**Kick-off: driverless reach truck**

We sell automated storage to warehouse operators and need our own truck for the high racks: a reach truck that drives itself, with no cab. We expect to build 40 a year. It is a mid-priced industrial machine: cost matters, but uptime matters more, and one-off costs must pay back over that small volume.

**Loads**
- Pallets 1000 mm wide and 1200 mm deep, up to 1500 kg with the load centre at 600 mm.
- 1500 kg onto beams at 7 m; 1000 kg onto the top beam at 9.5 m.
- Forks must be exchangeable, with hooks to ISO 2328 class 2.

**Site**
- Gates 5.2 m high. Under a ceiling of the same height the forks must reach 3 m without the truck growing taller.
- Aisles 3.4 m wide, with right-angle stacking and 200 mm of clearance in all.
- Truck no wider than 1.5 m and no heavier than 6 t unladen, battery included.
- Dry halls, 5 to 40 °C, level concrete, two shifts a day.

**Pace**
- 2 m/s travel; at least 0.4 m/s lifting 1500 kg.

**Energy**
- The sites' standard 48 V lead battery, DIN 43531 C: 1223 x 355 x 784 mm, about 940 kg. It must come out sideways onto a roller stand.
- Unattended charging at a dock between jobs.

**Safety and service**
- People walk in the same aisles. ISO 3691-4 and EN 1175 apply, and stability to ISO 22915-3, which asks for 4 % of tilt with the load raised.
- The floor must be watched on every side, including ahead of the wheels under the load.
- Site mechanics must be able to change wheels, oil and battery without taking the truck away.

## Design

**What the aisle and the gate decide**

I start with the 3.4 m aisle. The truck turns about the middle of its load axle. I put that axle 1610 mm from the tail doors; the farthest tail corner then swings at √(334² + 1615²) = 1.65 m. If the mast stayed out in front, the pallet's far corner would swing at √(1620² + 500²) = 1.70 m, and with 0.2 m of clearance the aisle would be 3.54 m. That fails. If the mast draws back 540 mm, the pallet's corner swings at 1.19 m and the aisle is 3.04 m. A scissor mechanism on the fork carriage would also do it, but its weight would ride at 10 m and come off the load we may lift there. So the whole mast moves, on a trolley between the legs.

The gate decides the mast. To set a pallet on a 9.5 m beam the forks must rise to about 9.75 m. Two stages under 5.2 m, with some 0.9 m of overlap left, give about 4.2 m each, or 8.4 m. I need three. The middle stage rises 3500 mm, chains carry the inner stage another 3500 mm, and the carriage climbs 3600 mm inside the inner stage before anything grows. The forks go from 75 to 10,675 mm.

**Mast and lift**

The middle and inner rails are bought hot-rolled I sections, 180 deep and 80 wide, so no weld seam lies in a roller track. A pallet of 1500 kg sits 0.8 m ahead of the carriage rollers: about 12 kN m on two rails of 259 cm³ each, or 23 MPa. A carriage roller presses its flange with 12 / 0.52 / 2 = 11.5 kN, 18.5 mm out from the web; spread over 37 mm, that makes 86 MPa. Even mild steel yields at 235, so strength is no issue; bending is. With 1100 kg at the top I expect several centimetres of lean before play. At full height 855 mm remain between the outer and middle stages' rollers, and 812 mm between the next pair.

Two plunger cylinders with 55 mm rods stand behind the outer rails, which leaves the middle clear. They carry the inner stage and load twice over: 2 x (1500 + 300 + 530) + 545 = 5200 kg, or 51 kN. On 4750 mm² that is 107 bar; they give 57 kN at 120 bar. One rod, held at its gland and pinned at its head, buckles at about 140 kN over 3.7 m, against 26 kN of load. That holds only if the barrel is held up to its gland, so keepers and hooks tie it to the outer stage.

The free-lift cylinder has a 75 mm bore and needs 2 x 1800 x 9.81 / 4418 = 8.0 MPa, or 80 bar. Being lower than 107, it moves first without a sequence valve. A 14 kW pump motor at 85 % efficiency moves 51 kN at 0.23 m/s, so the forks at 0.46 m/s; I count on 0.44.

Welded stages vary in width by more than the side play allows. A shim ring of 0 to 2 mm between each mast roller and its stub is therefore chosen after welding and painting. With no ring the play is 1.25 mm a side; the nominal 1 mm cuts it to 0.25 mm.

**Reach on a slant**

A reach cylinder on the centre line would run into the drive wheel. I pin it 380 mm to one side, beside the drive unit, and at the middle of the trolley. A stroke of 486 mm then gives 540 mm of travel, and the trolley's side rollers take the slant. The trolley and all it carries weigh about 3.8 t and roll at under 1 kN; the drive is rated at 15 kN. The front trolley rollers carry about 32 kN each when reached out, so they are 48 mm wide.

**One driven, steered wheel**

A 360 mm polyurethane wheel at the tail drives, steers and brakes. It gives 390 N m, or 2.2 kN at the floor; 6.8 t at 2 % rolling resistance needs 1.3 kN. The 60 N m motor brake through 20:1 gives 6.7 kN, which stops the laden truck from 2 m/s in about 2.0 m.

Steering at standstill is harder. Unladen and drawn in, this wheel carries about 30 kN. With friction of 0.6 to 0.8 and a mean scrub radius of 37 mm it needs 670 to 890 N m. A 195 N m gearmotor through 17 and 92 teeth gives 1050, which I rate at 1000. The slewing bearing and the gearmotor centre in two seats of the 30 mm shelf, bored in one set-up after welding, so the gear centres stay at 218 mm. A lug meets a stop at ±92°, which keeps the cables from winding up.

**Frame for forty a year**

Forty frames don't pay for casting patterns or press tools. The frame is S355 and S235 plate, 10 to 60 mm thick, cut flat, bent where a bend saves a weld, and welded, with sawn sections for the legs. The thick bumper plate and four flame-cut blocks of 28 kg behind the doors put weight where it counters the load. Covers are 3 mm sheet. Bores that must line up, such as those of the load axles, are finished after welding. Drives, cylinders, rollers, chains, forks and sensors are bought.

The battery stands across the body on six rollers, in a bay 363 mm wide for its 355. A bolted gate at each end locks it in, and a switch at each gate stops the truck driving without it.

Two corner scanners cover the tail and flanks, one on the mast's foot looks between the legs, and one on each leg's toe looks ahead of its load wheel wherever the mast stands. They feed a safety controller that cuts torque at all three inverters, drops the contactor, sets the brake and shuts the valves.

Six lines go over the mast's head: four hoses and two cords. The free lift's oil is split between two DN10 hoses, because one DN12 hose asks for an inside bend radius of 90 mm and the pulley would give it 65.

**Assembly and service**

Weld, bore and paint the chassis; fit the load wheels and the drive unit; lay in the reach cylinder; roll in the trolley. Nest the three stages lying down, then hang the mast by its trunnions and bolt its foot. Forks, electrics, oil supply and battery follow, and the doors last. The tank's gauge, drain and cleaning cover face the near door.

**Check against the brief**

- 1500 kg at 7 m, 1000 kg at 9.5 m: met if the tilt test below confirms the load chart, which allows 1500 kg to 8 m, 1250 kg to 9.5 m and 1100 kg to the top. The full 1500 kg at the top would tip at an estimated 3 %, so the controller weighs the load by oil pressure and stops the lift.
- Stability of 4 %: estimated at 4.8 % or more within that chart; to be tested.
- Gate 5.2 m: met, 4705 mm. Forks at 3 m without growth: met, 3675 mm.
- Aisle 3.4 m: met, 3.04 m. The legs are only 906 mm apart inside, so a 1000 mm pallet is drawn back above the load wheels, not between them.
- Width 1.5 m: met, 1355 mm over the axle screws.
- Mass 6 t: met on paper. I estimate 4.8 t; a sum by pieces comes nearer 5.3 t, so the first truck gets weighed. Even then a load wheel carries at most about 3.0 t of its 3.4, with the load shifted aside. The drive wheel's margin is thinner: unladen and drawn in, it carries about 3.1 t of its 3.2. The masses aren't known to that 3 %, so this isn't shown: the wheel load must be summed from weighed parts before release, and a wheel of higher rating chosen if it comes out over.
- Travel 2 m/s: not shown yet. It takes 20 x 60 x 2 / (π x 0.36) = 2120 rpm and 1.33 x 2 = 2.7 kW plus the gears' losses at the traction motor, to be checked against its curve at 48 V. Lift 0.4 m/s laden: 0.44 calculated; to be tested.
- Fork hooks: met, class 2 with 407 mm over the bars. Battery size and side exchange: met, with 8 mm of play in the bay's width and 10 mm over the sills. Dock charging: met, by flank contacts that stay dead until their contactor closes. Two shifts a day on that charging, at 5 to 40 °C: the jobs' energy is to be summed against the time at the dock, then tested.
- Floor watched on every side: the five scanners are placed for it; their fields, ISO 3691-4 and EN 1175 are to be tested.
- Service on site: met for oil, battery and load wheels, which lift out of their housings once cap and axle are off, and on paper for the drive wheel. It leaves downward through the bumper, whose underside is 30 mm up, so the tail must be jacked 330 mm to pass a 360 mm wheel. That lifts the only braked wheel off the floor and slopes the truck by 13°, where a flat-headed stand would need friction of 0.23 to stay put. So the bumper has two countersunk seats, 960 mm apart, in which the ball heads of two locking stands centre themselves. Each site gets these stands, a toe jack that lifts the tail in steps over hardwood, and four chocks, for before and behind both load wheels. They are 30 mm high and set before the lift, as the legs' toes sink to 17 mm. They are also no longer than 60 mm: so they end at most 142 mm ahead of the load axle, where 36 mm remain under the leg. The mast is drawn in and the empty forks are raised to 0.5 m, as lowered tips would meet the floor and lift the load wheels off their chocks. The centre of mass lies 1380 x 3.1 / 5.3 = 807 mm behind the load axle and, by an estimate from the pieces, 1.2 m up, which is 1073 mm above the axle. On the slope 807 x cos 13° - 1073 x sin 13° = 545 mm remain, and the stands carry about 1.0 t each. Should the reach valve leak and the mast roll out, some 315 mm would still remain. The lift is to be tried on the first truck.
- Cost: not costed. Parts, labour and one-off costs must be priced at 40 a year.
- Uptime: not worked out. It needs the service lives of wheels, rollers, chains and hoses over two shifts.

design.py (build123d, millimetres) builds the pieces and their assembly, and ends with product, the parts list, where each made piece names the folder of its shop programs. Its other words: bodies: what moves as one, the first standing still; joins: how the copies of a body hold; joints: a tree, each at 0 in the pose drawn; stops: copies that meet at the end of a range; loops: pins that close a linkage; couples: gears, screws, belts and cables; rolls: how it runs on the floor; springs: their two ends; cables: drawn only; order: each copy with the way it comes from, and how far; show: about six seconds of the product at work; along: threaded on before the wire is fixed; carries: the load of its use; yearly: how many are made in a year; spec: the ratings, loads, sizes and flows of such a product; drives: what moves each axis; tools: tool points with their payload; unit: two parts of one bought reducer or screw. Part 1 of 8:

FILE: design.py
"""Driverless reach truck with a three-stage mast. x runs across, y from the doors to the forks."""
from functools import cache
from math import acos, atan2, copysign, cos, degrees, hypot, pi, radians, sin, tan

from build123d import *


# ---------------------------------------------------------------- body
SHEET, BEND_R, SEAM = 3, 3, 4
HALF = 625
FRAME_X = HALF - SHEET
DOOR_FLAT, DOOR_ANGLE, DOOR_Z = 324, 27, 165
DOOR_CORNER_Y = (HALF - DOOR_FLAT) * tan(radians(DOOR_ANGLE))
NOTCH_X, NOTCH_Z = 180, 246
CROWN_Z, CROWN_DEPTH = 1272, 231
CROWN = Plane(origin=(0, 0, CROWN_Z), x_dir=(1, 0, 0), z_dir=(0, -1, 1))
DOOR_HINGE_Y, DOOR_HINGE_ZS = 292, (390, 1368)
HATCH_HINGE_Y, HATCH_HINGE_ZS, HATCH_Z, HATCH_TOP = 462, (395, 1084), 232, 1188
HINGE_RISE, HINGE_HOLE_Y, HINGE_HOLE_Z, HINGE_SWING = 6, 14, 19, 100
DOOR_SWING, STAY_PIN, STAY_ANCHOR, STAY_W, STAY_T, STAY_LUG_T, STAY_WASHER_T = 90, (512, 120), (430, 102), 24, 6, 8, 2
LOCK_X, LOCK_Z, CROWN_LOCK_V = 54, 328, 172
HATCH_LOCK_Y, HATCH_LOCK_ZS = 790, (280, 1131)
LOCK_HOLE, LOCK_GRIP, LOCK_REACH, LOCK_PLAY = 19.3, 28.5, 56, 0.8
HINGE_PAD_W, HINGE_PAD_T, HINGE_PAD_L = 22, 5, 90
STRIP_Z, STRIP_W = 535, 26
PANEL_SCREWS = [(492, 1208), (825, 1208)]
FLANK_STOP, BUTTON_HOLE = (884, 1193), 22.3  # hole to IEC 60947-5-1
BUSH_HOLE, POWER_HOLE, CORD_HOLE = 18, 28, 50
SOCKET, CHARGER, RATING_PLATE, REFLECTOR = (376, 952), (372, 529), (378, 1255), (870, 1025)
PAD_SHANK = 10
SCANNER, SCANNER_Z, SCANNER_PITCH = (620, 240), 309, 32
SHROUD_X0, SHROUD_X, SHROUD_Y, SHROUD_TOP = 540, 672, 300, 319

# ---------------------------------------------------------------- chassis
BUMPER_Z, BUMPER_T, BUMPER_X = 30, 60, 675
STAND_SEAT, STAND_SEAT_D, STAND_HOLE_D = (480, 150), 50, 20  # for stands with ball heads of 40
FLOOR_Z = BUMPER_Z + BUMPER_T
BAY_Y, BULKHEAD_T = 475, 25
BULKHEAD_Y = BAY_Y - BULKHEAD_T
PILLAR_Y, PILLAR_T = 294, 20
PILLAR_X = FRAME_X - PILLAR_T
BODY_Y, WALL_T = 848, 10
WALL_Y = BODY_Y - WALL_T
DECK_Z, DECK_Y = 1505, 236
SKIRT_Y, SKIRT_T, SKIRT_X, SKIRT_ANGLE = 8, 20, 172, 38
SHELF_Z, SHELF_T = 520, 30
SHELF_TOP = SHELF_Z + SHELF_T
WEIGHT_X, WEIGHT_T = 465, 130
LEG_Z, LEG_H, LEG_W, LEG_Y = 70, 140, 100, 1752
LEG_TOP, LEG_MID = LEG_Z + LEG_H, LEG_Z + LEG_H / 2
TRACK_X, TRACK_W, RAIL_WALL = HALF - LEG_W, 72, 20
AXLE_Y, LOAD_D, LOAD_W, LOAD_X, AXLE_D, AXLE_BOLT = 1610, 254, 114, 596, 45, 38
CHEEK_Y, CHEEK_IN, CHEEK_OUT = 1460, 12, 12
HOUSING_X0, HOUSING_X1 = LOAD_X - LOAD_W / 2 - 2, LOAD_X + LOAD_W / 2 + 2
CAP_Y0, CAP_Y1, CAP_Z, CAP_ANGLE = 1548, 1625, 277, 30
CAP_SCREW_Y = (CAP_Y0 + CAP_Y1) / 2
TOE_T, TOE_Y, TOE_CORNER = 15, 1850, 25  # its front lies ahead of the wheel's housing
LEG_SCANNER, LEG_SCANNER_BOLT, LEG_SCANNER_H, LEG_WAY, LEG_WAY_Y = (584, 1796), 49, 95, (HALF - LEG_W / 2, LEG_MID), CHEEK_Y - 25
TRACK_STOP_T, TRACK_BUFFER_V, TRACK_BUFFER_H = 20, 47, 25
BATTERY_L, BATTERY_W, BATTERY_H = 1223, 355, 784  # DIN 43531 C
BATTERY_Y, BATTERY_Z, BED_YS, BED_T = (BAY_Y + WALL_Y) / 2, 310, (510, 750), 20
BED_ROLLER_D, BED_AXLE_D, BED_ROLLER_XS = 60, 20, range(-525, 526, 210)
BED_Z, BED_Y, BED_GAP, BED_ROLLER_Z = LEG_TOP + WALL_T, sum(BED_YS) / 2, BED_YS[1] - BED_YS[0] - BED_T, BATTERY_Z - BED_ROLLER_D / 2
GATE_X, GATE_W, GATE_T, GATE_Z, GATE_TOP, GATE_BAR_T = (BATTERY_L + 1) / 2, BED_GAP + 2 * BED_T, 8, BED_Z + 5, 380, 20
SILL_T, SILL_TOP, GATE_SWITCH_Z, HOLD_DOWN_L, HOLD_DOWN_GAP = 25, BATTERY_Z - 10, 238, 800, 5
SILL_X, GATE_WAY = GATE_X - GATE_BAR_T - SILL_T, (450, GATE_SWITCH_Z)

# ---------------------------------------------------------------- drive bay
DRIVE_Y, DRIVE_D, DRIVE_W = 230, 360, 130
MODULE, GEAR_TEETH, PINION_TEETH, BACKLASH = 4, 92, 17, 0.25
PINION_X = MODULE * (GEAR_TEETH + PINION_TEETH) / 2
GEAR_Z, GEAR_T, GEAR_BORE = 445, 25, 190
SLEW_Z, MOTOR_Z, MOTOR_H = GEAR_Z + GEAR_T, SHELF_Z - 2, 330
STACK_PCD, SLEW_PCD, WHEEL_PCD, BRAKE_PCD = 236, 320, 170, 145
SLEW_SEAT_D, PINION_SEAT_D, SEAT_PLAY = 280, 85, 0.06  # both seats are bored in one set-up: with the spigots in them, they fix the gears' centres
STEER, STEER_LUG_ANGLE, STEER_LUG_T, STEER_STOP_T, STEERING_H = 92, 30, 20, 15, 385
LAY_X, HELICAL_RATIO, BEVEL_RATIO = 100, 3, 20 / 3
PUMP, PUMP_PCD, PUMP_H = (-410, 290), 240, 330
TANK, TANK_W, TANK_D, TANK_H, TANK_T, LID_T = (428, 275), 250, 250, 740, 6, 20
TANK_WALL, BAFFLE_X, BAFFLE_H, DRAIN, DRAIN_BOSS_L = 5, -15, 400, (-60, 18), 15
HAND_HOLE_Z, HAND_HOLE_W, HAND_HOLE_H, RING_W, RING_T, GASKET_T, COVER_T = 170, 170, 140, 24, 10, 2, 5
GAUGE, GAUGE_PITCH, GAUGE_T, GAUGE_BOSS_L = (20, 640), 127, 20, 12
TANK_TOP = SHELF_TOP + TANK_T + TANK_H + LID_T
FANS, FAN_PITCH = [(212, 370), (-212, 370)], 105
VALVE, VALVE_PORT_PITCH, VALVE_STUB = (500, 1400), 42, BULKHEAD_T + 20
PANEL_T, PANEL_X0, PANEL_X1, PANEL_Z0, PANEL_Z1 = 10, -590, 300, 1075, 1480
PANEL_Y = BULKHEAD_Y - PANEL_T
POWER_WAY, CORD_WAY, FAR_WAY, REACH_WAY, STOP_WAY = (-200, 1290), (350, 1445), (-570, 1280), (-280, 130), (594, 1260)
# centre x, z, width, height and depth of what stands on the electrical plate
TRACTION_INVERTER, PUMP_INVERTER, STEERING_INVERTER = (0, 1170, 200, 150, 70), (-410, 1170, 200, 150, 70), (205, 1170, 130, 150, 55)
CONTACTOR, FUSE = (-200, 1150, 90, 100, 70), (-330, 1290, 110, 40, 35)
BRANCH_FUSES, CHARGE_CONTACTOR, STEERING_FUSE = (-40, 1290, 150, 70, 45), (140, 1290, 110, 70, 60), (250, 1290, 90, 40, 30)
COMPUTER, SAFETY, CONVERTER = (-450, 1390, 220, 110, 70), (-238, 1390, 170, 100, 70), (-70, 1390, 130, 100, 50)
PLUG = (-520, 1137, 160, 70, 60)  # at the far battery door, in the gap over the battery
BOARD, BOARD_W, BOARD_H, BOARD_T, BOARD_RISE = (150, 1380), 140, 80, 1.6, 10
BOARD_OUTS, BOARD_INS = [(13 * k, -30) for k in range(-4, 5)], [(-50, 30), (-30, 30), (48, 30)]

# ---------------------------------------------------------------- console and bridge
HOOD_Z, HOOD_FLAT, HOOD_X, HOOD_ANGLE = 1635, 175, 330, 15
HOOD_SCREWS = [(s * (HOOD_X + 17), y) for s in (1, -1) for y in (520, 800)]
HORN, HORN_PITCH = (-25, 515), 40
CONSOLE_Y, CONSOLE_LEAN = 293, 23
CONSOLE = Plane(origin=(0, CONSOLE_Y, DECK_Z), x_dir=(1, 0, 0), z_dir=(0, -cos(radians(CONSOLE_LEAN)), sin(radians(CONSOLE_LEAN))))
DISPLAY_V, CONSOLE_STOP, BUTTON_U, BUTTON_VS = 71, (240, 66), 118, (98, 44)
POST_X, POST_W, POST_Y0, POST_Y1, POST_TOP = 527, 95, 290, 450, 2258
POST_IN, POST_Y = POST_X - POST_W, (POST_Y0 + POST_Y1) / 2
POST_SCREWS, LAMP_Z, LAMP_BOLT, PENDANT, CLIP_SCREW = [(325, 1605), (425, 1605)], 1955, 50, (330, 1690), (POST_IN + 10, 1675)
ARCH_X, ARCH_Z, ARCH_LOW, ARCH_ANGLE = 190, 2105, 1890, 15
ANTENNA_X = -470
NOSE_X, NOSE_Y, NOSE_ANGLE, NOSE_SCREW_X, NOSE_SCREW_ZS, NOSE_CAMERA = 119, 162, 44, 158, (1908, 2082), (52, 1906)
LASER_CAP_W, LASER_CAP_D, LASER_CAP_Z, LASER_CAP_TOP, LASER_CAP_T = 120, 180, 2215, 2332, 4
LASER_X, LASER_PITCH = POST_X + LASER_CAP_T - LASER_CAP_W / 2, 44
LASER_CAP_SCREWS = [(315, 2238), (425, 2238)]
SIDE_SENSOR, SPOT_LAMP = (580, 360), (395, 335)

# ---------------------------------------------------------------- trolley
REACH = 540
TROLLEY_X, TROLLEY_T, TROLLEY_Y, UPRIGHT_Y, UPRIGHT_TOP = 420, 30, 1030, 1420, 1350
TROLLEY_Z, TROLLEY_DECK_Z, BEAM_Y = 75, 160, 1440
TROLLEY_ROLLER_YS, SPIGOT_D, ROLLER_PLAY = (1080, 1671), 50, 0.8
TRUNNION, TRUNNION_D, EYE_TOP, EYE_BOLT_YS = (1533, 1404), 60, 1460, (1448, 1615)
RAM_FOOT, RAM_HEAD, RAM_Z, RAM_PIN_D, RAM_PIN_BOLT = (380, 290), (0, 1385), 125, 25, 26
RAM_OUT = hypot(RAM_HEAD[0] - RAM_FOOT[0], RAM_HEAD[1] - RAM_FOOT[1])
RAM_IN = hypot(RAM_HEAD[0] - RAM_FOOT[0], RAM_HEAD[1] - REACH - RAM_FOOT[1])
RAM_ANGLE = degrees(atan2(RAM_HEAD[1] - RAM_FOOT[1], RAM_HEAD[0] - RAM_FOOT[0]))
RAM_SWING = degrees(atan2(RAM_HEAD[1] - REACH - RAM_FOOT[1], RAM_HEAD[0] - RAM_FOOT[0])) - RAM_ANGLE
REACH_ENCODER = (-200, 560)

# ---------------------------------------------------------------- mast
MAST_X, OUTER_Y, RAIL_D, OUTER_W, STAGGER = 400, 1560, 180, 55, 90
FLANGE_W, WEB_T, ROLLER_GAP = 80, 12, 39
MIDDLE_X = MAST_X - RAIL_WALL - ROLLER_GAP - WEB_T / 2
INNER_X = MIDDLE_X - WEB_T - ROLLER_GAP
MIDDLE_Y, INNER_Y = OUTER_Y + STAGGER, OUTER_Y + 2 * STAGGER
FOOT_Z, FOOT_T, FOOT_Y, FOOT_BOLT_XS = 75, 25, 1470, (-300, -150, 150, 300)
OUTER_TOP, HEAD_TOP, MIDDLE_TOP, INNER_TOP, RAIL_L = 4450, 4690, 4685, 4700, 4300
OUTER_ROLLER_Z, MIDDLE_LOW_Z, MIDDLE_HIGH_Z, INNER_ROLLER_Z = 4530, 175, 4632, 320
MIDDLE_FOOT_Z, MIDDLE_RAIL_Z, INNER_FOOT_Z, INNER_RAIL_Z = 115, 250, 235, INNER_TOP - RAIL_L
TIE_T, TIE_R, TIE_H = 15, 24, 140
TOP_WRAP_Y, TOP_WRAP_Z, LOW_WRAP_Y, LOW_WRAP_Z, WRAP_H = 1285, 4560, 1350, 2975, 105
SLING_Z, PEG_D, PEG_L = 4635, 30, 40
HEAD_PEG, HEAD_PEG_D, HEAD_PEG_L, ANCHOR_TIE_SCREW = (1798, 4590), 12, 30, (162, 4035)
OUTER_TIE_Y, OUTER_TIE_T, ANCHOR_TIE_Z, TRUNNION_TIE_Z = 1475, 12, 3928, 1302
MIDDLE_TIE_Y, MIDDLE_TIE_X, MIDDLE_TIE_ZS, TARGET_TIE_Z = 1525, 322, (260, 4346), 1540
INNER_TIE_Y, INNER_TIE_X, INNER_TIE_ZS, HEAD_TIE_Z, HOSE_TIE_Z, COLLAR_Z = 1595, 258, (260, 2925, 3468), 4590, 720, 2200
COLLAR_TIE_Z, COLLAR_SCREWS = COLLAR_Z - 10, [(-16, 2306), (-16, 2282)]
MAIN_X, MAIN_Y, MAIN_D, MAIN_BORE, MAIN_ROD, MAIN_STROKE, MAIN_TOP = 352.5, 1523.5, 70, 60, 55, 3500, 4470
KEEPER_T, KEEPER_ZS, BARREL_HOOK_ZS = 12, (TRUNNION_TIE_Z + 180, ANCHOR_TIE_Z + 125), (3020, 4430)
STOP_T, STOP_BOLT_YS, STAGE_STOP_X, STAGE_LUG_BOLT_ZS = 25, (1675, 1715), 120, (25, 115)
SHEAVE_Y, SHEAVE_Z, SHEAVE_R, SHEAVE_W, SHAFT_D, BRACKET_T = 1505, 4590, 68, 40, 30, 12
CHAIN_X, CHAIN_T, CHAIN_W, CHAIN_PITCH, ANCHOR_Z = 277, 18, 27, 19.05, 4020  # leaf chain ISO 4347 LH1244
# Hoses to ISO 11237 type R17 (SAE 100R17, 210 bar). Their least inside bend radii: DN12 90, DN10 65, DN8 55. Cords bend at 7.5 diameters.
LIFT_D, FEED_D, HOSE_D, CORD_D = 20, 17, 15, 9  # DN12, DN10, DN8
BAND_PITCH, HOSE_PITCH, HOSE_R, CLAMP_RISE, SQUEEZE = 25, 30, 75, 22, 0.5
CLAMP_T, BAND_DS = 2 * CLAMP_RISE, (HOSE_D, HOSE_D, CORD_D, CORD_D, FEED_D, FEED_D)
BAND_X, FREE_BAND_X = -115, 125
BAND_XS = [BAND_X + (2.5 - k) * BAND_PITCH for k in range(len(BAND_DS))]
MANIFOLD, MANIFOLD_PORT, MANIFOLD_BOLT_Z = (-172, 3915), 18, 42
FREE_BAND_XS = [FREE_BAND_X + k * HOSE_PITCH for k in (-1.5, -0.5, 0.5, 1.5)]
LOOP_X, LOOP_Y, LOOP_CLAMP_Z, LOOP_WAY_Z, CORD_CLAMP_Z, CORD_BOLT = 526, 1610, 920, 1380, 1285, 17
LOOP_LINES = [(-44, CORD_D), (-30, CORD_D), (-16, CORD_D), (1, HOSE_D), (21, HOSE_D), (42, LIFT_D)]
LIFT_TEE, HEIGHT_ENCODER, STAGE_TARGET = (150, 1070), (160, 1400), (-20, 1590)
TROLLEY_BOX, FRONT_SCANNER_Y, FRONT_SCANNER_BOLT = (310, 1150), 1655, 62
FREE_Y, FREE_Z, FREE_R, FREE_HOSE_R, FREE_STROKE, FREE_RAISED = 1700, 2590, 75, 68, 1800, 130
FREE_HEAD_Z, FREE_LIFT = FREE_Z - 120, 2 * (FREE_STROKE - FREE_RAISED)

# ---------------------------------------------------------------- carriage and forks
CARRIAGE_T, CARRIAGE_ROLLER_ZS, CROSS_Y, CROSS_T = 25, (705, 1225), 1795, 20
CARRIAGE_X, CARRIAGE_TOP = INNER_X - WEB_T / 2 - ROLLER_GAP - CARRIAGE_T, CARRIAGE_ROLLER_ZS[1] + 75
CROSS_Z, RIB_W, RIB_T = 555, 55, 25
PIVOT, BAR_D, BUSH_D, ARM_T, LUG_X = (1890, 945), 50, 55, 20, 110
ARM_X = CARRIAGE_X - 1 - ARM_T / 2
TILT_X, TILT_PIN, TILT_PIN_D, TILT_BOLT, TILT_DOWN, TILT_BACK = 130, (1865, 605), 20, 30, 2, 4
SHIFT, SHIFT_Z, SHIFT_LUG_X, PAD_Y, PAD_T, PAD_XS, PAD_Z = 60, 800, 80, 1939, 6, (-180, 0, 180), 622
CHAIN_LUG_Z, FREE_ENCODER, CARRIAGE_TIE_Z = 590, (-145, 772), CARRIAGE_ROLLER_ZS[1] - 170
DRUM_BOX, DRUM_BOX_D, DRUM_R, DRUM_BOLT, SOCKET_L = 90, 62, 32, 54, 12
SELECTOR, SELECTOR_H, SELECTOR_BOLT, STUB_L = (FREE_BAND_X - HOSE_PITCH, 768), 66, 50, 10
TWIN_CLAMP, DROP_Y = (FREE_BAND_X + HOSE_PITCH, 815), FREE_Y + FREE_HOSE_R
BOX_SOCKETS = [(FREE_BAND_XS[-1] - HOSE_PITCH / 2 * (11 - k), 15 + HOSE_PITCH * (k % 2)) for k in range(12)]  # x, and how far before the tie
CARRIAGE_BOX, CARRIAGE_BOX_H, CARRIAGE_BOX_BOLT = ((BOX_SOCKETS[0][0] + BOX_SOCKETS[-1][0]) / 2, 1135), 70, 107
BAR_Y, BAR_T, BAR_TOP, BAR_SPAN, LIP_T, LIP_H = 1945, 40, 990, 407, 16, 13  # ISO 2328 class 2
TOP_BAR_L, TOP_BAR_H, LOW_BAR_L, LOW_BAR_H = 830, 90, 730, 70
BAR_LOW, HEEL_Y = BAR_TOP - BAR_SPAN, BAR_Y + BAR_T
FORK_X, FORK_W, FORK_T, FORK_L, FORK_Z, TIP_L = 305, 100, 45, 1100, 335, 210
TILT_EYE_W, TILT_LUG_T, HOSE_WAY = 24, 25, (111, 681, 138, 34)
FORK_STOP_X, LOW_STOP, DUCT_W, DUCT_Z, DUCT_END_Z = FORK_X + FORK_W / 2 + 15, (1967, 608), 10, 770, FORK_Z - 12
FORK_CAMERA, PALLET_SWITCH, NIPPLES = (0, 850), (55, 720), [(88, 614), (-88, 614)]
FLAP_PIVOT, FLAP_Y, FLAP_T, FLAP_LUG_X, FLAP_LUG_T, FLAP_SWING = (1999, 640), 2016, 4, 65, 10, 4
FLAP_TOP, FLAP_KINK_Z, FLAP_KINK, FLAP_LEG = 745, 575, 7, 275
SPRING_Z, SPRING_D, SPRING_WIRE, SPRING_FITTED, SPRING_FREE = 600, 15, 1.6, FLAP_Y - HEEL_Y, 43


# ---------------------------------------------------------------- features
PITCH = {3: 0.5, 4: 0.7, 5: 0.8, 6: 1, 8: 1.25, 10: 1.5, 12: 1.75, 16: 2, 20: 2.5, 24: 3}  # ISO 261, coarse
CLEAR = {3: 3.4, 4: 4.5, 5: 5.5, 6: 6.6, 8: 9, 10: 11, 12: 13.5, 16: 17.5, 20: 22}  # ISO 273, medium
CLINCH_HOLE = {5: 6.4, 6: 8.7}  # for self-clinching nuts
CUT = Mode.SUBTRACT
SIDES = (1, -1)


def level(z=0):
    """Sketches in x and y, and looks up."""
    return Plane.XY.offset(z)


def under(z=0):
    """Sketches in x and -y, and looks down."""
    return Plane(origin=(0, 0, z), x_dir=(1, 0, 0), z_dir=(0, 0, -1))


def flank(x=0):
    """Sketches in y and z, and looks toward +x."""
    return Plane.YZ.offset(x)


def rear(y=0):
    """Sketches in x and z, and looks toward the doors."""
    return Plane.XZ.offset(-y)


def front(y=0):
    """Sketches in -x and z, and looks toward the forks."""
    return Plane(origin=(0, y, 0), x_dir=(-1, 0, 0), z_dir=(0, 1, 0))


def box(u0, u1, v0, v1, r=0):
    return [(u0, v0, r), (u1, v0, r), (u1, v1, r), (u0, v1, r)]


def both(half):
    """An outline that is symmetric about u = 0, from its right half."""
    return list(half) + [(-c[0], *c[1:]) for c in reversed(half) if c[0]]


def grid(us, vs):
    return [(u, v) for u in us for v in vs]


def pm(size, about=0):
    return (about + size, about - size)


def polar(r, angle, u=0, v=0):
    return (u + r * cos(radians(angle)), v + r * sin(radians(angle)))


def ring(d, count, start=0, u=0, v=0):
    return [polar(d / 2, start + k * 360 / count, u, v) for k in range(count)]


def figure(plane, corners):
    """A sketch through the corners (u, v) or (u, v, radius)."""
    with BuildSketch(plane) as sketch:
        Polygon(*[c[:2] for c in corners], align=None)
        for u, v, r in (c for c in corners if len(c) > 2 and c[2]):
            fillet(sketch.vertices().sort_by_distance((u, v, 0))[0], r)
    return sketch.sketch


def discs(plane, spots, d):
    with BuildSketch(plane) as sketch:
        with Locations(*spots):
            Circle(d / 2)
    return sketch.sketch


def pad(plane, corners, height, mode=Mode.ADD):
    extrude(figure(plane, corners), amount=height, dir=plane.z_dir, mode=mode)


def plate(plane, corners, t):
    """Stock of thickness t, half on each side of the plane."""
    pad(plane.offset(-t / 2), corners, t)


def window(plane, corners, reach=70):
    pad(plane.offset(-reach), corners, 2 * reach, CUT)


def boss(plane, spots, d, height, mode=Mode.ADD):
    extrude(discs(plane, spots, d), amount=height, dir=plane.z_dir, mode=mode)


def holes(plane, spots, d, reach=70):
    boss(plane.offset(-reach), spots, d, 2 * reach, CUT)


def vents(plane, spots, length):
    """Upright slots, too narrow for a finger."""
    with BuildSketch(plane) as sketch:
        with Locations(*spots):
            SlotOverall(length, 10, rotation=90)
    extrude(sketch.sketch, amount=70, dir=plane.z_dir, both=True, mode=CUT)


def turned(profile, plane=Plane.XY, mode=Mode.ADD):
    """A profile of (radius, height), revolved about the plane's normal."""
    section = Plane(origin=plane.origin, x_dir=plane.x_dir, z_dir=-plane.y_dir)
    revolve(figure(section, profile), Axis(plane.origin, plane.z_dir), mode=mode)


def tapped(plane, spots, d, depth):
    """Blind threads into the face that the plane lies on; the core drill goes three pitches deeper."""
    core, floor = (d - PITCH[d]) / 2, -depth - 3 * PITCH[d]
    for spot in spots:
        turned([(0, 0), (d / 2, 0), (d / 2, -depth), (core, -depth), (core, floor), (0, floor - core / tan(radians(59)))], shifted(plane, *spot), CUT)


def shifted(plane, u, v, w=0):
    return Plane(origin=plane.from_local_coords((u, v, w)), x_dir=plane.x_dir, z_dir=plane.z_dir)


def flange(plane, a, b, angle, t=SHEET, r=BEND_R):
    """The plane of a flange that is bent up (down, if negative) from the edge a-b, with the sheet to the left of it.
    Its u runs from b to a, and its v away from the bend."""
    start, end = plane.from_local_coords(b), plane.from_local_coords(a)
    along = (end - start).normalized()
    hinge = start + plane.z_dir * (t + r if angle > 0 else -r)
    swing = Axis((0, 0, 0), along)
    return Plane(origin=hinge + (start - hinge).rotate(swing, angle), x_dir=along, z_dir=plane.z_dir.rotate(swing, angle))


def fold(plane, a, b, angle, leg, t=SHEET, r=BEND_R):
    """Adds the bend and its flange: leg is a flat length, or the corners from a round to b. Gives the flange's plane."""
    start, end = plane.from_local_coords(b), plane.from_local_coords(a)
    along, width = (end - start).normalized(), (end - start).length
    edge = Plane(origin=start, x_dir=along, z_dir=along.cross(plane.z_dir))
    hinge = start + plane.z_dir * (t + r if angle > 0 else -r)
    revolve(figure(edge, box(0, width, 0, t)), Axis(hinge, along * copysign(1, angle)), abs(angle))
    new = flange(plane, a, b, angle, t, r)
    pad(new, [(0, 0), (width, 0), *(leg if isinstance(leg, list) else [(width, leg), (0, leg)])], t)
    return new


def setback(angle, t=SHEET, r=BEND_R):
    """From the outside corner of a bend to where its radius begins."""
    return (r + t) * tan(radians(abs(angle)) / 2)


def on(plane, *points):
    """Points of the product, as u and v on that plane."""
    return [tuple(plane.to_local_coords(Vector(p)))[:2] for p in points]


def at(plane, spots, w=0, turn=0):
    """Places on a plane, each with its z along the normal."""
    return [Location(shifted(plane, u, v, w)) * Rot(0, 0, turn) for u, v in spots]


def piece(builder):
    return builder.part.solid()


def wall(side, x=HALF):
    """The outer face of the near (1) or far (-1) flank; u is side * y."""
    return Plane(origin=(side * x, 0, 0), x_dir=(0, side, 0), z_dir=(side, 0, 0))


def outside(spots, x=HALF, sides=SIDES, turn=0):
    """Places at (y, z) on the flanks, looking outward."""
    return [place for s in sides for place in at(wall(s, x), [(s * y, z) for y, z in spots], turn=turn)]


def inward(spots, x, sides=SIDES):
    return [place * Rot(0, 180, 0) for place in outside(spots, x, sides)]


def pair(x, y=0, z=0):
    return [Pos(s * x, y, z) for s in SIDES]


def mirrored(spots):
    return [(s * u, v) for s in SIDES for u, v in spots]


def ears(u, v, w, h, depth=0):
    """The fixing holes of a flanged unit: four, or two if it is low."""
    return grid(pm(w / 2 - 8, u), pm(h / 2 - 10, v) if h > 90 else [v])


def hinge_holes(y, zs, way):
    return [(y + way * HINGE_HOLE_Y, z) for middle in zs for z in pm(HINGE_HOLE_Z, middle)]


def skirt_point(run, depth=0):
    """A point in plan on the skirt's wing, so far along it and so far under its outer face."""
    corner = (SKIRT_X - depth * sin(radians(SKIRT_ANGLE)), SKIRT_Y + depth * cos(radians(SKIRT_ANGLE)))
    return polar(run, SKIRT_ANGLE, *corner)


def arch(x, top=ARCH_Z):
    return top - (abs(x) - ARCH_X) * tan(radians(ARCH_ANGLE))


AXLE_BOLTS = [(AXLE_Y, z) for z in pm(AXLE_BOLT, LOAD_D / 2)]
CHEEK_JIG_HOLES = grid(pm(60, AXLE_Y), pm(35, LEG_MID))
GATE_BOLTS = grid(pm(85, BED_Y), (GATE_Z + 20, SILL_TOP - 18))
TRACK_STOP_BOLTS = grid(pm((LEG_H - RAIL_WALL) / 2), (30, 58))
LEG_SCANNER_BOLTS = [(x, LEG_SCANNER[1]) for x in pm(LEG_SCANNER_BOLT, LEG_SCANNER[0])]
SLEW_BOLTS = ring(SLEW_PCD, 8, 22.5)
STACK_BOLTS = ring(STACK_PCD, 8, 22.5)
STEER_LUG_BOLTS, STEER_STOP_BOLTS = STACK_BOLTS[1:3], SLEW_BOLTS[5:7]
STEERING_BOLTS = grid(pm(45), pm(45))
PUMP_BOLTS = ring(PUMP_PCD, 4, 45)
TANK_BOLTS = grid(pm(TANK_W / 2 + 12), pm(50))
FAN_BOLTS = [(FAN_PITCH / 2, FAN_PITCH / 2), (-FAN_PITCH / 2, -FAN_PITCH / 2)]
VALVE_PORTS = [(VALVE[0] + k * VALVE_PORT_PITCH, VALVE[1]) for k in (-1, 0, 1)]
VALVE_BOLTS = grid(pm(82, VALVE[0]), pm(55, VALVE[1]))
PANEL_BOLTS = grid((PANEL_X0 + 15, -130, PANEL_X1 - 15), (PANEL_Z0 + 15, PANEL_Z1 - 15))
PANEL_UNITS = [TRACTION_INVERTER, PUMP_INVERTER, STEERING_INVERTER, CONTACTOR, FUSE, BRANCH_FUSES, CHARGE_CONTACTOR, STEERING_FUSE, COMPUTER, SAFETY, CONVERTER]
BOARD_HOLES = grid(pm(BOARD_W / 2 - 5), pm(BOARD_H / 2 - 5))
SOCKET_BOLTS = grid(pm(32, SOCKET[0]), pm(48, SOCKET[1]))
CHARGER_BOLTS = grid(pm(48, CHARGER[0]), [CHARGER[1]])
SCANNER_BOLTS = [(SCANNER[0] - SCANNER_PITCH, y) for y in pm(SCANNER_PITCH, SCANNER[1])] + [(SCANNER[0] - 10, SCANNER[1])]
SIDE_SENSOR_BOLTS = mirrored([(SIDE_SENSOR[0], y) for y in pm(50, SIDE_SENSOR[1])])
SPOT_LAMP_BOLTS = mirrored([(SPOT_LAMP[0], y) for y in pm(45, SPOT_LAMP[1])])
BEZEL_BOLTS = grid(pm(162), pm(50, DISPLAY_V))
DISPLAY_BOLTS = grid(pm(63), pm(36, DISPLAY_V))
LAMP_BOLTS = [(y, LAMP_Z) for y in pm(LAMP_BOLT, POST_Y)]
LASER_BOLTS = grid(pm(LASER_PITCH, LASER_X), pm(LASER_PITCH, POST_Y))
BAND_BOLT, LOOP_BOLT, ENCODER_BOLT, BLOCK_BOLT = 82, 61, 28, 35
LOOP_BOLTS = [(x, LOOP_CLAMP_Z) for x in pm(LOOP_BOLT, LOOP_X)]
POWER_HOLES = [(x, POWER_WAY[1]) for x in pm(24, POWER_WAY[0])]
MANIFOLD_BOLTS = [(x, MANIFOLD[1] + MANIFOLD_BOLT_Z) for x in pm(MANIFOLD_PORT, MANIFOLD[0])]
CORD_BOLTS = [(y, CORD_CLAMP_Z) for y in pm(CORD_BOLT, LOOP_Y)]
SELECTOR_BOLTS = [(SELECTOR[0], z) for z in pm(SELECTOR_BOLT, SELECTOR[1])]
CARRIAGE_BOX_BOLTS = [(x, CARRIAGE_BOX[1]) for x in pm(CARRIAGE_BOX_BOLT, CARRIAGE_BOX[0])]
HEIGHT_ENCODER_BOLTS, FREE_ENCODER_BOLTS = ([(u, z) for u in pm(DRUM_BOLT, x)] for x, z in (HEIGHT_ENCODER, FREE_ENCODER))
ANCHOR_CLAMP_Z, HOSE_CLAMP_Z = ANCHOR_Z + 10, HOSE_TIE_Z + TIE_H / 2
TILT_BOLTS = [spot for x in pm(TILT_X) for spot in grid(pm(TILT_BOLT, x), pm(TILT_BOLT, TILT_PIN[1]))]
TILT_LUG_XS = [x for middle in pm(TILT_X) for x in pm((TILT_EYE_W + TILT_LUG_T) / 2 + 1, middle)]
BRACKET_XS = [*(x for chain in pm(CHAIN_X) for x in pm((SHEAVE_W + BRACKET_T) / 2, chain)), *pm(87, BAND_X)]
ROOF = Plane(origin=(ANTENNA_X, POST_Y, arch(ANTENNA_X)), x_dir=(cos(radians(ARCH_ANGLE)), 0, sin(radians(ARCH_ANGLE))), z_dir=(-sin(radians(ARCH_ANGLE)), 0, cos(radians(ARCH_ANGLE))))
TRACKS = [Plane((s * TRACK_X, BAY_Y, LEG_MID), (0, 0, -s), (0, 1, 0)) for s in SIDES]
DOOR_PIVOT = Vector(HALF + HINGE_RISE, DOOR_HINGE_Y)
STAY_L = (DOOR_PIVOT + (Vector(STAY_PIN) - DOOR_PIVOT).rotate(Axis.Z, DOOR_SWING) - Vector(STAY_ANCHOR)).length
STAY_ANGLES = [degrees(atan2(STAY_ANCHOR[1] - STAY_PIN[1], s * (STAY_ANCHOR[0] - STAY_PIN[0]))) for s in SIDES]
STAY_Z, STAY_SHOULDER = SHELF_TOP + STAY_WASHER_T, 10.2
DRIVE_AXIS = Pos(0, DRIVE_Y, 0)
RAM_PLACE = Pos(*RAM_FOOT, RAM_Z) * Rot(0, 0, RAM_ANGLE)


# ---------------------------------------------------------------- chassis weldment
def make_bumper():
    corner_y = (BUMPER_X - DOOR_FLAT) * tan(radians(DOOR_ANGLE)) - 12
    with BuildPart() as bumper:
        pad(level(), both([(DOOR_FLAT + 10, -5), (BUMPER_X, corner_y, 50), (BUMPER_X, 290, 80), (HALF + 5, BAY_Y)]), BUMPER_T)
        holes(level(), [(0, DRIVE_Y)], 392)  # the drive wheel swings here
        window(level(), box(-DRIVE_D / 2 - 10, DRIVE_D / 2 + 10, DRIVE_Y - DRIVE_W - 5, DRIVE_Y - 20, 15))  # steered across and drawn off its hub, it drops out here
        for spot in mirrored([STAND_SEAT]):  # countersunk from below: a ball head centres itself here at any slope
            turned([(0, 0), (STAND_SEAT_D / 2, 0), (STAND_HOLE_D / 2, (STAND_SEAT_D - STAND_HOLE_D) / 2), (STAND_HOLE_D / 2, BUMPER_T), (0, BUMPER_T)], shifted(level(), *spot), CUT)
        holes(level(), [RAM_FOOT], RAM_PIN_D)
    return piece(bumper)


def make_belly_plate():
    with BuildPart() as belly:
        pad(level(), box(-HALF - 5, HALF + 5, BAY_Y, BODY_Y), BULKHEAD_T)
        holes(level(), [(x, REACH_ENCODER[1]) for x in pm(ENCODER_BOLT, REACH_ENCODER[0])], 5)
    return piece(belly)


def make_bulkhead():
    top, ram_way = DECK_Z - WALL_T, [(205, FLOOR_Z), (205, 170, 12), (388, 170, 12), (388, FLOOR_Z)]
    with BuildPart() as bulkhead:
        pad(rear(), [(-PILLAR_X, FLOOR_Z), *ram_way, (PILLAR_X, FLOOR_Z), (PILLAR_X, top), (-PILLAR_X, top)], BULKHEAD_T)
        window(rear(), box(VALVE_PORTS[0][0] - 16, VALVE_PORTS[-1][0] + 16, *pm(-16, VALVE[1]), 12))
        holes(rear(), POWER_HOLES + [FAR_WAY], POWER_HOLE)
        holes(rear(), [REACH_WAY, *mirrored([LEG_WAY, GATE_WAY])], BUSH_HOLE)
        holes(rear(), [CORD_WAY], CORD_HOLE)
        holes(rear(), PANEL_BOLTS + VALVE_BOLTS, 8)
        tapped(front(), [(-x, z) for x, z in ears(*PLUG)], 6, 12)
    return piece(bulkhead)


def pillar_holes(near, hinge_d, reach):
    holes(flank(), hinge_holes(DOOR_HINGE_Y, DOOR_HINGE_ZS, 1) + hinge_holes(HATCH_HINGE_Y, HATCH_HINGE_ZS, -1), hinge_d, reach)
    if near:
        holes(flank(), SOCKET_BOLTS + CHARGER_BOLTS, hinge_d, reach)
        holes(flank(), [SOCKET], 62, reach)
        holes(flank(), [(CHARGER[0], z) for z in pm(48, CHARGER[1])], 26, reach)


def pillar(near):
    with BuildPart() as part:
        plate(flank(), box(PILLAR_Y, BAY_Y, FLOOR_Z, DECK_Z - WALL_T), PILLAR_T)
        for z in HATCH_HINGE_ZS:
            window(flank(), box(HATCH_HINGE_Y, BAY_Y + 10, z - HINGE_PAD_L / 2 - 5, z + HINGE_PAD_L / 2 + 5, 3))
        pillar_holes(near, 5, PILLAR_T)
    return piece(part)


def make_near_pillar():
    return pillar(True)


def make_far_pillar():
    return pillar(False)


def make_skirt():
    radius, height = 32, SHELF_Z - FLOOR_Z
    back = setback(SKIRT_ANGLE, SKIRT_T, radius)
    with BuildPart() as skirt:
        pad(rear(SKIRT_Y + SKIRT_T), box(0, SKIRT_X - back, 0, height), SKIRT_T)
        fold(rear(SKIRT_Y + SKIRT_T), (SKIRT_X - back, 0), (SKIRT_X - back, height), -SKIRT_ANGLE, 490, SKIRT_T, radius)
        mirror(about=Plane.YZ)
        window(rear(), box(LOCK_X - 34, LOCK_X + 42, LOCK_Z - FLOOR_Z - LOCK_REACH - 6, LOCK_Z - FLOOR_Z + 18, 5))  # the lock's tongue passes here
        window(rear(), box(-112, -5, NOTCH_Z - FLOOR_Z + 2, GEAR_Z - FLOOR_Z - 25, 10))  # hand hole for the gear's grease; each wheel bolt comes before it in turn
    return piece(skirt)


def make_counterweight():  # keeps 15 % of the weight on the drive wheel when laden and reached out
    run, y = (WEIGHT_X - SKIRT_X) / cos(radians(SKIRT_ANGLE)), SKIRT_Y + 2
    with BuildPart() as weight:
        plate(level(), [(skirt_point(30)[0], y), (DOOR_FLAT, y), (WEIGHT_X, y + (WEIGHT_X - DOOR_FLAT) * tan(radians(DOOR_ANGLE))), skirt_point(run), skirt_point(30)], WEIGHT_T)
    return piece(weight)


def make_ram_lug():
    with BuildPart() as lug:
        pad(level(), [skirt_point(250, SKIRT_T), skirt_point(400, SKIRT_T), (RAM_FOOT[0] + 25, RAM_FOOT[1] + 45, 20), (RAM_FOOT[0] - 50, RAM_FOOT[1] + 35, 20)], 20)
        holes(level(), [RAM_FOOT], RAM_PIN_D)
        holes(level(), [(RAM_FOOT[0], RAM_FOOT[1] - RAM_PIN_BOLT)], 8)
    return piece(lug)


def make_scanner_bracket():
    with BuildPart() as bracket:
        plate(level(), [skirt_point(380), (SHROUD_X0 + 15, 160), (SHROUD_X - 17, 195), (SHROUD_X - 17, PILLAR_Y), skirt_point((PILLAR_Y - SKIRT_Y) / sin(radians(SKIRT_ANGLE)))], WALL_T)
        holes(level(), SCANNER_BOLTS, CLEAR[6])
    return piece(bracket)


def make_shelf():
    with BuildPart() as shelf:
        pad(level(), both([(DOOR_FLAT - 4, SKIRT_Y), (PILLAR_X, DOOR_CORNER_Y), (PILLAR_X, 175), (566, 175, 10), (566, 205, 10), (PILLAR_X, 205), (PILLAR_X, BULKHEAD_Y - 70), (PILLAR_X - 40, BULKHEAD_Y - 70, 10), (PILLAR_X - 40, BULKHEAD_Y)]), SHELF_T)
        holes(level(), [(0, DRIVE_Y)], SLEW_SEAT_D)
        holes(level(), [(PINION_X, DRIVE_Y)], PINION_SEAT_D)
        for s in SIDES:  # the doors' stay lugs lie in these
            window(level(), box(s * (STAY_PIN[0] - 32), s * PILLAR_X, 0, STAY_PIN[1] + 20, 10))
        holes(level(), mirrored([STAY_ANCHOR]), 8)
        holes(level(), [RAM_FOOT, *FANS], 110)
        window(level(), box(320, 420, BULKHEAD_Y - 62, BULKHEAD_Y + 20, 15))
        holes(level(), [(x, y + DRIVE_Y) for x, y in SLEW_BOLTS], CLEAR[12])
        holes(level(), [(x + PINION_X, y + DRIVE_Y) for x, y in STEERING_BOLTS] + [(x + TANK[0], y + TANK[1]) for x, y in TANK_BOLTS], 8)
        holes(level(), [(x + PUMP[0], y + PUMP[1]) for x, y in PUMP_BOLTS], 12)
        tapped(level(SHELF_T), [(x + u, y + v) for x, y in FANS for u, v in FAN_BOLTS], 4, 12)
    return piece(shelf)


def channel(plane, width, height, length):
    w, t = width / 2, RAIL_WALL
    pad(plane, [(-w, 0), (w, 0), (w, height), (w - t, height), (w - t, t), (t - w, t), (t - w, height), (-w, height)], length)


def make_track():  # its flanges take rollers 48 wide, which press them at 720 MPa under the rated load
    with BuildPart() as track:
        channel(level(), LEG_H, TRACK_W, LEG_Y - BAY_Y)
        tapped(level(LEG_Y - BAY_Y), TRACK_STOP_BOLTS, 10, 23)
    return piece(track)


def make_leg_beam():
    with BuildPart() as beam:
        pad(front(), box(-LEG_W / 2, LEG_W / 2, -LEG_H / 2, LEG_H / 2, 12), CHEEK_Y - BAY_Y)
        pad(front(), box(10 - LEG_W / 2, LEG_W / 2 - 10, 10 - LEG_H / 2, LEG_H / 2 - 10, 2), CHEEK_Y - BAY_Y, CUT)
        holes(level(LEG_H / 2), [(0, LEG_WAY_Y - BAY_Y)], BUSH_HOLE, 15)  # the leg scanner's lead runs inside
    return piece(beam)


def cheek(t, outer):
    slope, nose_z = tan(radians(CAP_ANGLE)), 232
    top = [(LEG_Y, nose_z, 5), (CAP_Y1 + (CAP_Z - nose_z) / slope, nose_z), (CAP_Y1, CAP_Z, BEND_R), (CAP_Y0, CAP_Z, BEND_R), (CHEEK_Y, CAP_Z - (CAP_Y0 - CHEEK_Y) * slope)]
    with BuildPart() as part:
        plate(flank(), [(CHEEK_Y, 55, 10), (AXLE_Y - 80, 40, 60), (AXLE_Y + 10, 40, 60), (AXLE_Y + 75, LEG_Z, 30), (LEG_Y, LEG_Z), *top], t)
        holes(flank(), [(AXLE_Y, LOAD_D / 2)], AXLE_D)
        tapped(level(CAP_Z), [(0, CAP_SCREW_Y)], 6, 12)
        holes(flank(), AXLE_BOLTS if outer else CHEEK_JIG_HOLES, 10 if outer else CLEAR[8])
    return piece(part)


def make_inner_cheek():
    return cheek(CHEEK_IN, False)


def make_outer_cheek():
    return cheek(CHEEK_OUT, True)


def slab(plane, corners, t):
    with BuildPart() as part:
        pad(plane, corners, t)
    return piece(part)


HOUSING_HALF = (HOUSING_X1 - HOUSING_X0) / 2


def make_housing_back():
    return slab(front(), box(-HOUSING_HALF, HOUSING_HALF, LEG_Z, 222), 20)


def make_housing_front():
    return slab(rear(), box(-HOUSING_HALF, HOUSING_HALF, LEG_Z, 228), WALL_T)


def make_leg_toe():  # carries the leg's scanner, and stands out past it all round
    x = HOUSING_X1
    with BuildPart() as toe:
        plate(level(), [(TRACK_X + 2, LEG_Y), (x, LEG_Y), (x, TOE_Y - TOE_CORNER, 10), (x - TOE_CORNER, TOE_Y, 10), (TRACK_X + 2, TOE_Y, 15)], TOE_T)
        holes(level(), LEG_SCANNER_BOLTS, 6)
    return piece(toe)


def make_tray():
    return slab(level(), box(-FRAME_X, FRAME_X, BAY_Y, BODY_Y), WALL_T)


def make_battery_bed():  # the rollers' axles lie in its slots
    top, seat, r = BATTERY_Z - 6 - BED_Z, BED_ROLLER_Z - BED_Z, BED_AXLE_D / 2 + 0.2
    with BuildPart() as bed:
        plate(rear(), both([(SILL_X, 0), (SILL_X, SILL_TOP - BED_Z), (SILL_X - 20, top)]), BED_T)
        for x in BED_ROLLER_XS:
            window(rear(), box(x - r, x + r, seat - BED_AXLE_D / 2, top + 10, 5))
        for x in pm(GATE_WAY[0]):  # for the gate switches' leads
            window(rear(), box(x - 12, x + 12, -20, GATE_SWITCH_Z - BED_Z + 12, 10))
    return piece(bed)


def make_battery_sill():  # across the beds' ends, under the battery's way out
    with BuildPart() as sill:
        plate(flank(), box(*pm(-GATE_W / 2, BED_Y), BED_Z, SILL_TOP), SILL_T)
        holes(flank(), GATE_BOLTS, 10)
        holes(flank(), [(BED_Y, GATE_SWITCH_Z)], 12)
    return piece(sill)


def make_hold_down():  # over the rim of the battery's tray: it can neither jump nor tip
    return slab(level(), box(-HOLD_DOWN_L / 2, HOLD_DOWN_L / 2, 0, 25), 20)


def make_bed_axle():
    end = BED_GAP / 2 + BED_T
    with BuildPart() as axle:
        side = [(0, end), (BED_AXLE_D / 2, end), (BED_AXLE_D / 2, BED_GAP / 2 - 0.3), (14, BED_GAP / 2 - 0.3), (14, BED_GAP / 2 - 4), (BED_AXLE_D / 2, BED_GAP / 2 - 4)]
        turned(side + [(r, -z) for r, z in reversed(side)])
    return piece(axle)


def make_bed_roller():
    half = BED_GAP / 2 - 4.1
    with BuildPart() as roller:
        turned([(BED_AXLE_D / 2 + 0.03, -half), (BED_ROLLER_D / 2, -half, 2), (BED_ROLLER_D / 2, half, 2), (BED_AXLE_D / 2 + 0.03, half)])
    return piece(roller)

def make_front_wall():
    with BuildPart() as part:
        pad(rear(), box(-FRAME_X, FRAME_X, LEG_TOP + WALL_T, DECK_Z - WALL_T), WALL_T)
        window(rear(), box(LOOP_X - 60, LOOP_X + 60, LOOP_WAY_Z - 80, LOOP_WAY_Z + 20, 12))
        holes(rear(), mirrored([STOP_WAY]), BUSH_HOLE)
        holes(rear(), LOOP_BOLTS, 6)
        vents(rear(), grid(range(-420, 421, 35), (1205, 1385)), 150)  # the battery's gas leaves here
        vents(rear(), grid(range(-420, 421, 35), [275]), 70)
        for s in SIDES:
            for z in HATCH_LOCK_ZS:  # the locks' tongues turn into these
                window(rear(), box(s * (HALF - LOCK_GRIP - 12), s * (HALF - LOCK_GRIP + LOCK_PLAY), z - 44, z + 44, 2))
    return piece(part)


def make_panel_ledge():
    with BuildPart() as ledge:
        plate(flank(), box(BAY_Y, WALL_Y, HATCH_TOP - 10, HATCH_TOP + 40), WALL_T)
        window(flank(), box(HATCH_LOCK_Y - 20, HATCH_LOCK_Y + 20, HATCH_LOCK_ZS[1], HATCH_LOCK_ZS[1] + LOCK_REACH + 5, 5))
        holes(flank(), PANEL_SCREWS, 6)
    return piece(ledge)


def make_deck():
    with BuildPart() as deck:
        pad(level(), box(-FRAME_X, FRAME_X, DECK_Y, BODY_Y), WALL_T)
        for s in SIDES:
            window(level(), box(s * (POST_IN + 8), s * (POST_X - 22), POST_Y0 + 25, POST_Y1 - 25, 12))
        window(level(), box(-270, 290, 345, 435, 15))
        holes(level(), mirrored([SIDE_SENSOR, SPOT_LAMP]), 22)
        holes(level(), HOOD_SCREWS, 6)
        holes(level(), SIDE_SENSOR_BOLTS + SPOT_LAMP_BOLTS, 5)
    return piece(deck)


def make_post_lug():
    with BuildPart() as lug:
        plate(flank(), [(POST_Y0 + 10, 0), (POST_Y1 - 10, 0), (POST_Y1 - 10, 125, 8), (POST_Y0 + 10, 125, 8)], WALL_T)
        holes(flank(), [(y, z - DECK_Z) for y, z in POST_SCREWS], 8)
    return piece(lug)


def make_lock_keeper():
    def spot(v, depth):
        return tuple(CROWN.from_local_coords((0, v, -depth)))[1:]

    under_deck, catch = DECK_Z - WALL_T, LOCK_GRIP - SHEET - LOCK_PLAY
    with BuildPart() as keeper:
        plate(flank(), [(DECK_Y + 6, under_deck), spot(CROWN_LOCK_V - 15, 6), spot(CROWN_LOCK_V - 15, catch), spot(CROWN_LOCK_V + 60, catch), spot(CROWN_LOCK_V + 75, 55), (DECK_Y + 70, under_deck)], WALL_T)
    return piece(keeper)


# ---------------------------------------------------------------- load wheels
HUB_D, BEARING_D, BEARING_W = 190, 100, 25  # ball bearing 6309


def make_load_hub():
    r, bore, half = HUB_D / 2, BEARING_D / 2 - 0.015, LOAD_W / 2
    side = [(r, half - 1), (r - 1, half), (bore + 1, half), (bore, half - 1), (bore, half - BEARING_W), (bore - 6, half - BEARING_W)]
    with BuildPart() as hub:
        turned(side + [(u, -v) for u, v in reversed(side)])
    return piece(hub)


def tube(bore, d, length, edge=0):
    """A ring that stands on z = 0."""
    a, b = bore / 2, d / 2
    with BuildPart() as part:
        turned([(a, 0), (b - edge, 0), (b, edge), (b, length - edge), (b - edge, length), (a, length)] if edge else box(a, b, 0, length))
    return piece(part)


def make_load_tyre():
    with BuildPart() as tyre:
        turned([(HUB_D / 2, -LOAD_W / 2), (LOAD_D / 2, 3 - LOAD_W / 2, 6), (LOAD_D / 2, LOAD_W / 2 - 3, 6), (HUB_D / 2, LOAD_W / 2)])
    return piece(tyre)


def make_wheel_bearing_outer():
    with BuildPart() as outer:
        turned([(BEARING_D / 2, 0, 1.5), (BEARING_D / 2, BEARING_W, 1.5), (42, BEARING_W), (42, 23), (31.05, 23), (31.05, 19), (34.05, 19), (34.05, 6), (31.05, 6), (31.05, 2), (42, 2), (42, 0)])
    return piece(outer)


def make_wheel_bearing_inner():
    with BuildPart() as inner:
        turned([(AXLE_D / 2, 0), (31, 0), (31, 6.05), (34, 6.05), (34, 18.95), (31, 18.95), (31, BEARING_W), (AXLE_D / 2, BEARING_W)])
    return piece(inner)


def make_wheel_spacer():
    return tube(AXLE_D + 0.5, 57, LOAD_W - 2 * BEARING_W, 0.5)


def make_shim():
    return tube(AXLE_D + 0.2, 56, 2)


def headed(d, length, head_d, head_t):
    """A pin with a lead-in, its head on z = 0 and its shank toward -z."""
    turned([(0, -length), (d / 2 - 1, -length), (d / 2, 1 - length), (d / 2, 0), (head_d / 2, 0), (head_d / 2, head_t - 0.5), (head_d / 2 - 0.5, head_t), (0, head_t)])


def make_load_axle():
    with BuildPart() as axle:
        headed(AXLE_D - 0.02, HOUSING_X1 + CHEEK_OUT - TRACK_X - 1, 2 * AXLE_BOLT + 24, 5)
        holes(level(), [(0, y) for y in pm(AXLE_BOLT)], CLEAR[10], 10)
    return piece(axle)


CHEEK_XS = (HOUSING_X0 - CHEEK_IN / 2, HOUSING_X1 + CHEEK_OUT / 2)
CAP_SCREW_X = (CHEEK_XS[1] - CHEEK_XS[0]) / 2


def make_wheel_cap():
    half, ease = CAP_SCREW_X + CHEEK_OUT / 2, BEND_R * tan(radians(CAP_ANGLE / 2))
    y0, y1 = CAP_Y0 + ease, CAP_Y1 - ease
    with BuildPart() as cap:
        pad(level(), box(-half, half, y0, y1), SHEET)
        fold(level(), (-half, y0), (half, y0), -CAP_ANGLE, 100)
        fold(level(), (half, y1), (-half, y1), -CAP_ANGLE, 80)
        holes(level(), [(x, CAP_SCREW_Y) for x in pm(CAP_SCREW_X)], CLEAR[6], 5)
    return piece(cap)


def make_reach_stop():
    """Shuts the track's end. The piston bottoms 6 before the roller meets its buffer; it takes the cylinder's full force with four screws in plain tension"""
    with BuildPart() as stop:
        pad(level(), box(-LEG_H / 2, LEG_H / 2, 2, TRACK_W), TRACK_STOP_T)
        holes(level(), TRACK_STOP_BOLTS, CLEAR[10])
        holes(level(), [(0, TRACK_BUFFER_V)], 8)
    return piece(stop)


def make_track_buffer():
    with BuildPart() as buffer:
        turned([*shank(8, 18), (20, 0), (20, TRACK_BUFFER_H, 4), (0, TRACK_BUFFER_H)])
    return piece(buffer)


def make_battery_stop():
    """The gate that locks the battery in, one on each side. Its bar backs it to 10 under the battery, and its screws hold 70 kN, over 7 g"""
    with BuildPart() as stop:
        plate(flank(), box(*pm(-GATE_W / 2, BED_Y), GATE_Z, GATE_TOP, 5), GATE_T)
        holes(flank(), GATE_BOLTS, 22)  # the screws' heads lie in these
    return piece(stop)


def make_gate_bar():
    with BuildPart() as bar:
        plate(flank(), box(*pm(-GATE_W / 2, BED_Y), GATE_Z, SILL_TOP), GATE_BAR_T)
        holes(flank(), GATE_BOLTS, CLEAR[10])
    return piece(bar)


def make_gate_switch():  # sees the gate's bar 1.5 before its face; without both gates the truck won't drive
    with BuildPart() as switch:
        turned(box(0, 6, -27, SILL_T - 1.5))
        pad(level(-4), hexagon(17), 4)
    return piece(switch)


# ---------------------------------------------------------------- drive unit
def hexagon(flats):
    return ring(flats / cos(radians(30)), 6)


def teeth(count, height):
    """Involute teeth of 20 degrees, one of them on +x."""
    pitch, involute = MODULE * count / 2, lambda a: tan(a) - a
    base, root, tip = pitch * cos(radians(20)), pitch - 1.25 * MODULE, pitch + MODULE
    half = lambda r: degrees((pi * MODULE / 2 - BACKLASH) / (2 * pitch) + involute(radians(20)) - involute(acos(base / r)))
    knee = root + 0.3 * MODULE
    start = max(base, knee + 0.1)
    rise = [(r, half(r)) for r in (start + (tip - start) * f for f in (0, 0.15, 0.4, 0.7, 1))]
    foot, waist = (rise[0][1] + degrees(flare * MODULE / root) for flare in (0.22, 0.02))
    with BuildSketch() as wheel:
        with BuildLine():
            for a in (k * 360 / count for k in range(count)):
                Polyline(polar(root, a - foot), polar(knee, a - waist), polar(start, a - rise[0][1]))
                Spline(*[polar(r, a - h) for r, h in rise])
                Line(polar(tip, a - rise[-1][1]), polar(tip, a + rise[-1][1]))
                Spline(*[polar(r, a + h) for r, h in reversed(rise)])
                Polyline(polar(start, a + rise[0][1]), polar(knee, a + waist), polar(root, a + foot), polar(root, a + 360 / count - foot))
        make_face()
    extrude(wheel.sketch, amount=height, dir=(0, 0, 1))


GRIND = 0.2  # on a bore, left for after hardening


def steering_gear(cut):
    with BuildPart() as gear:
        if cut:
            teeth(GEAR_TEETH, GEAR_T)
        else:
            boss(level(), [(0, 0)], MODULE * (GEAR_TEETH + 2), GEAR_T)
        holes(level(), [(0, 0)], GEAR_BORE if cut else GEAR_BORE - GRIND)
        holes(level(), STACK_BOLTS, CLEAR[10])
    return piece(gear)
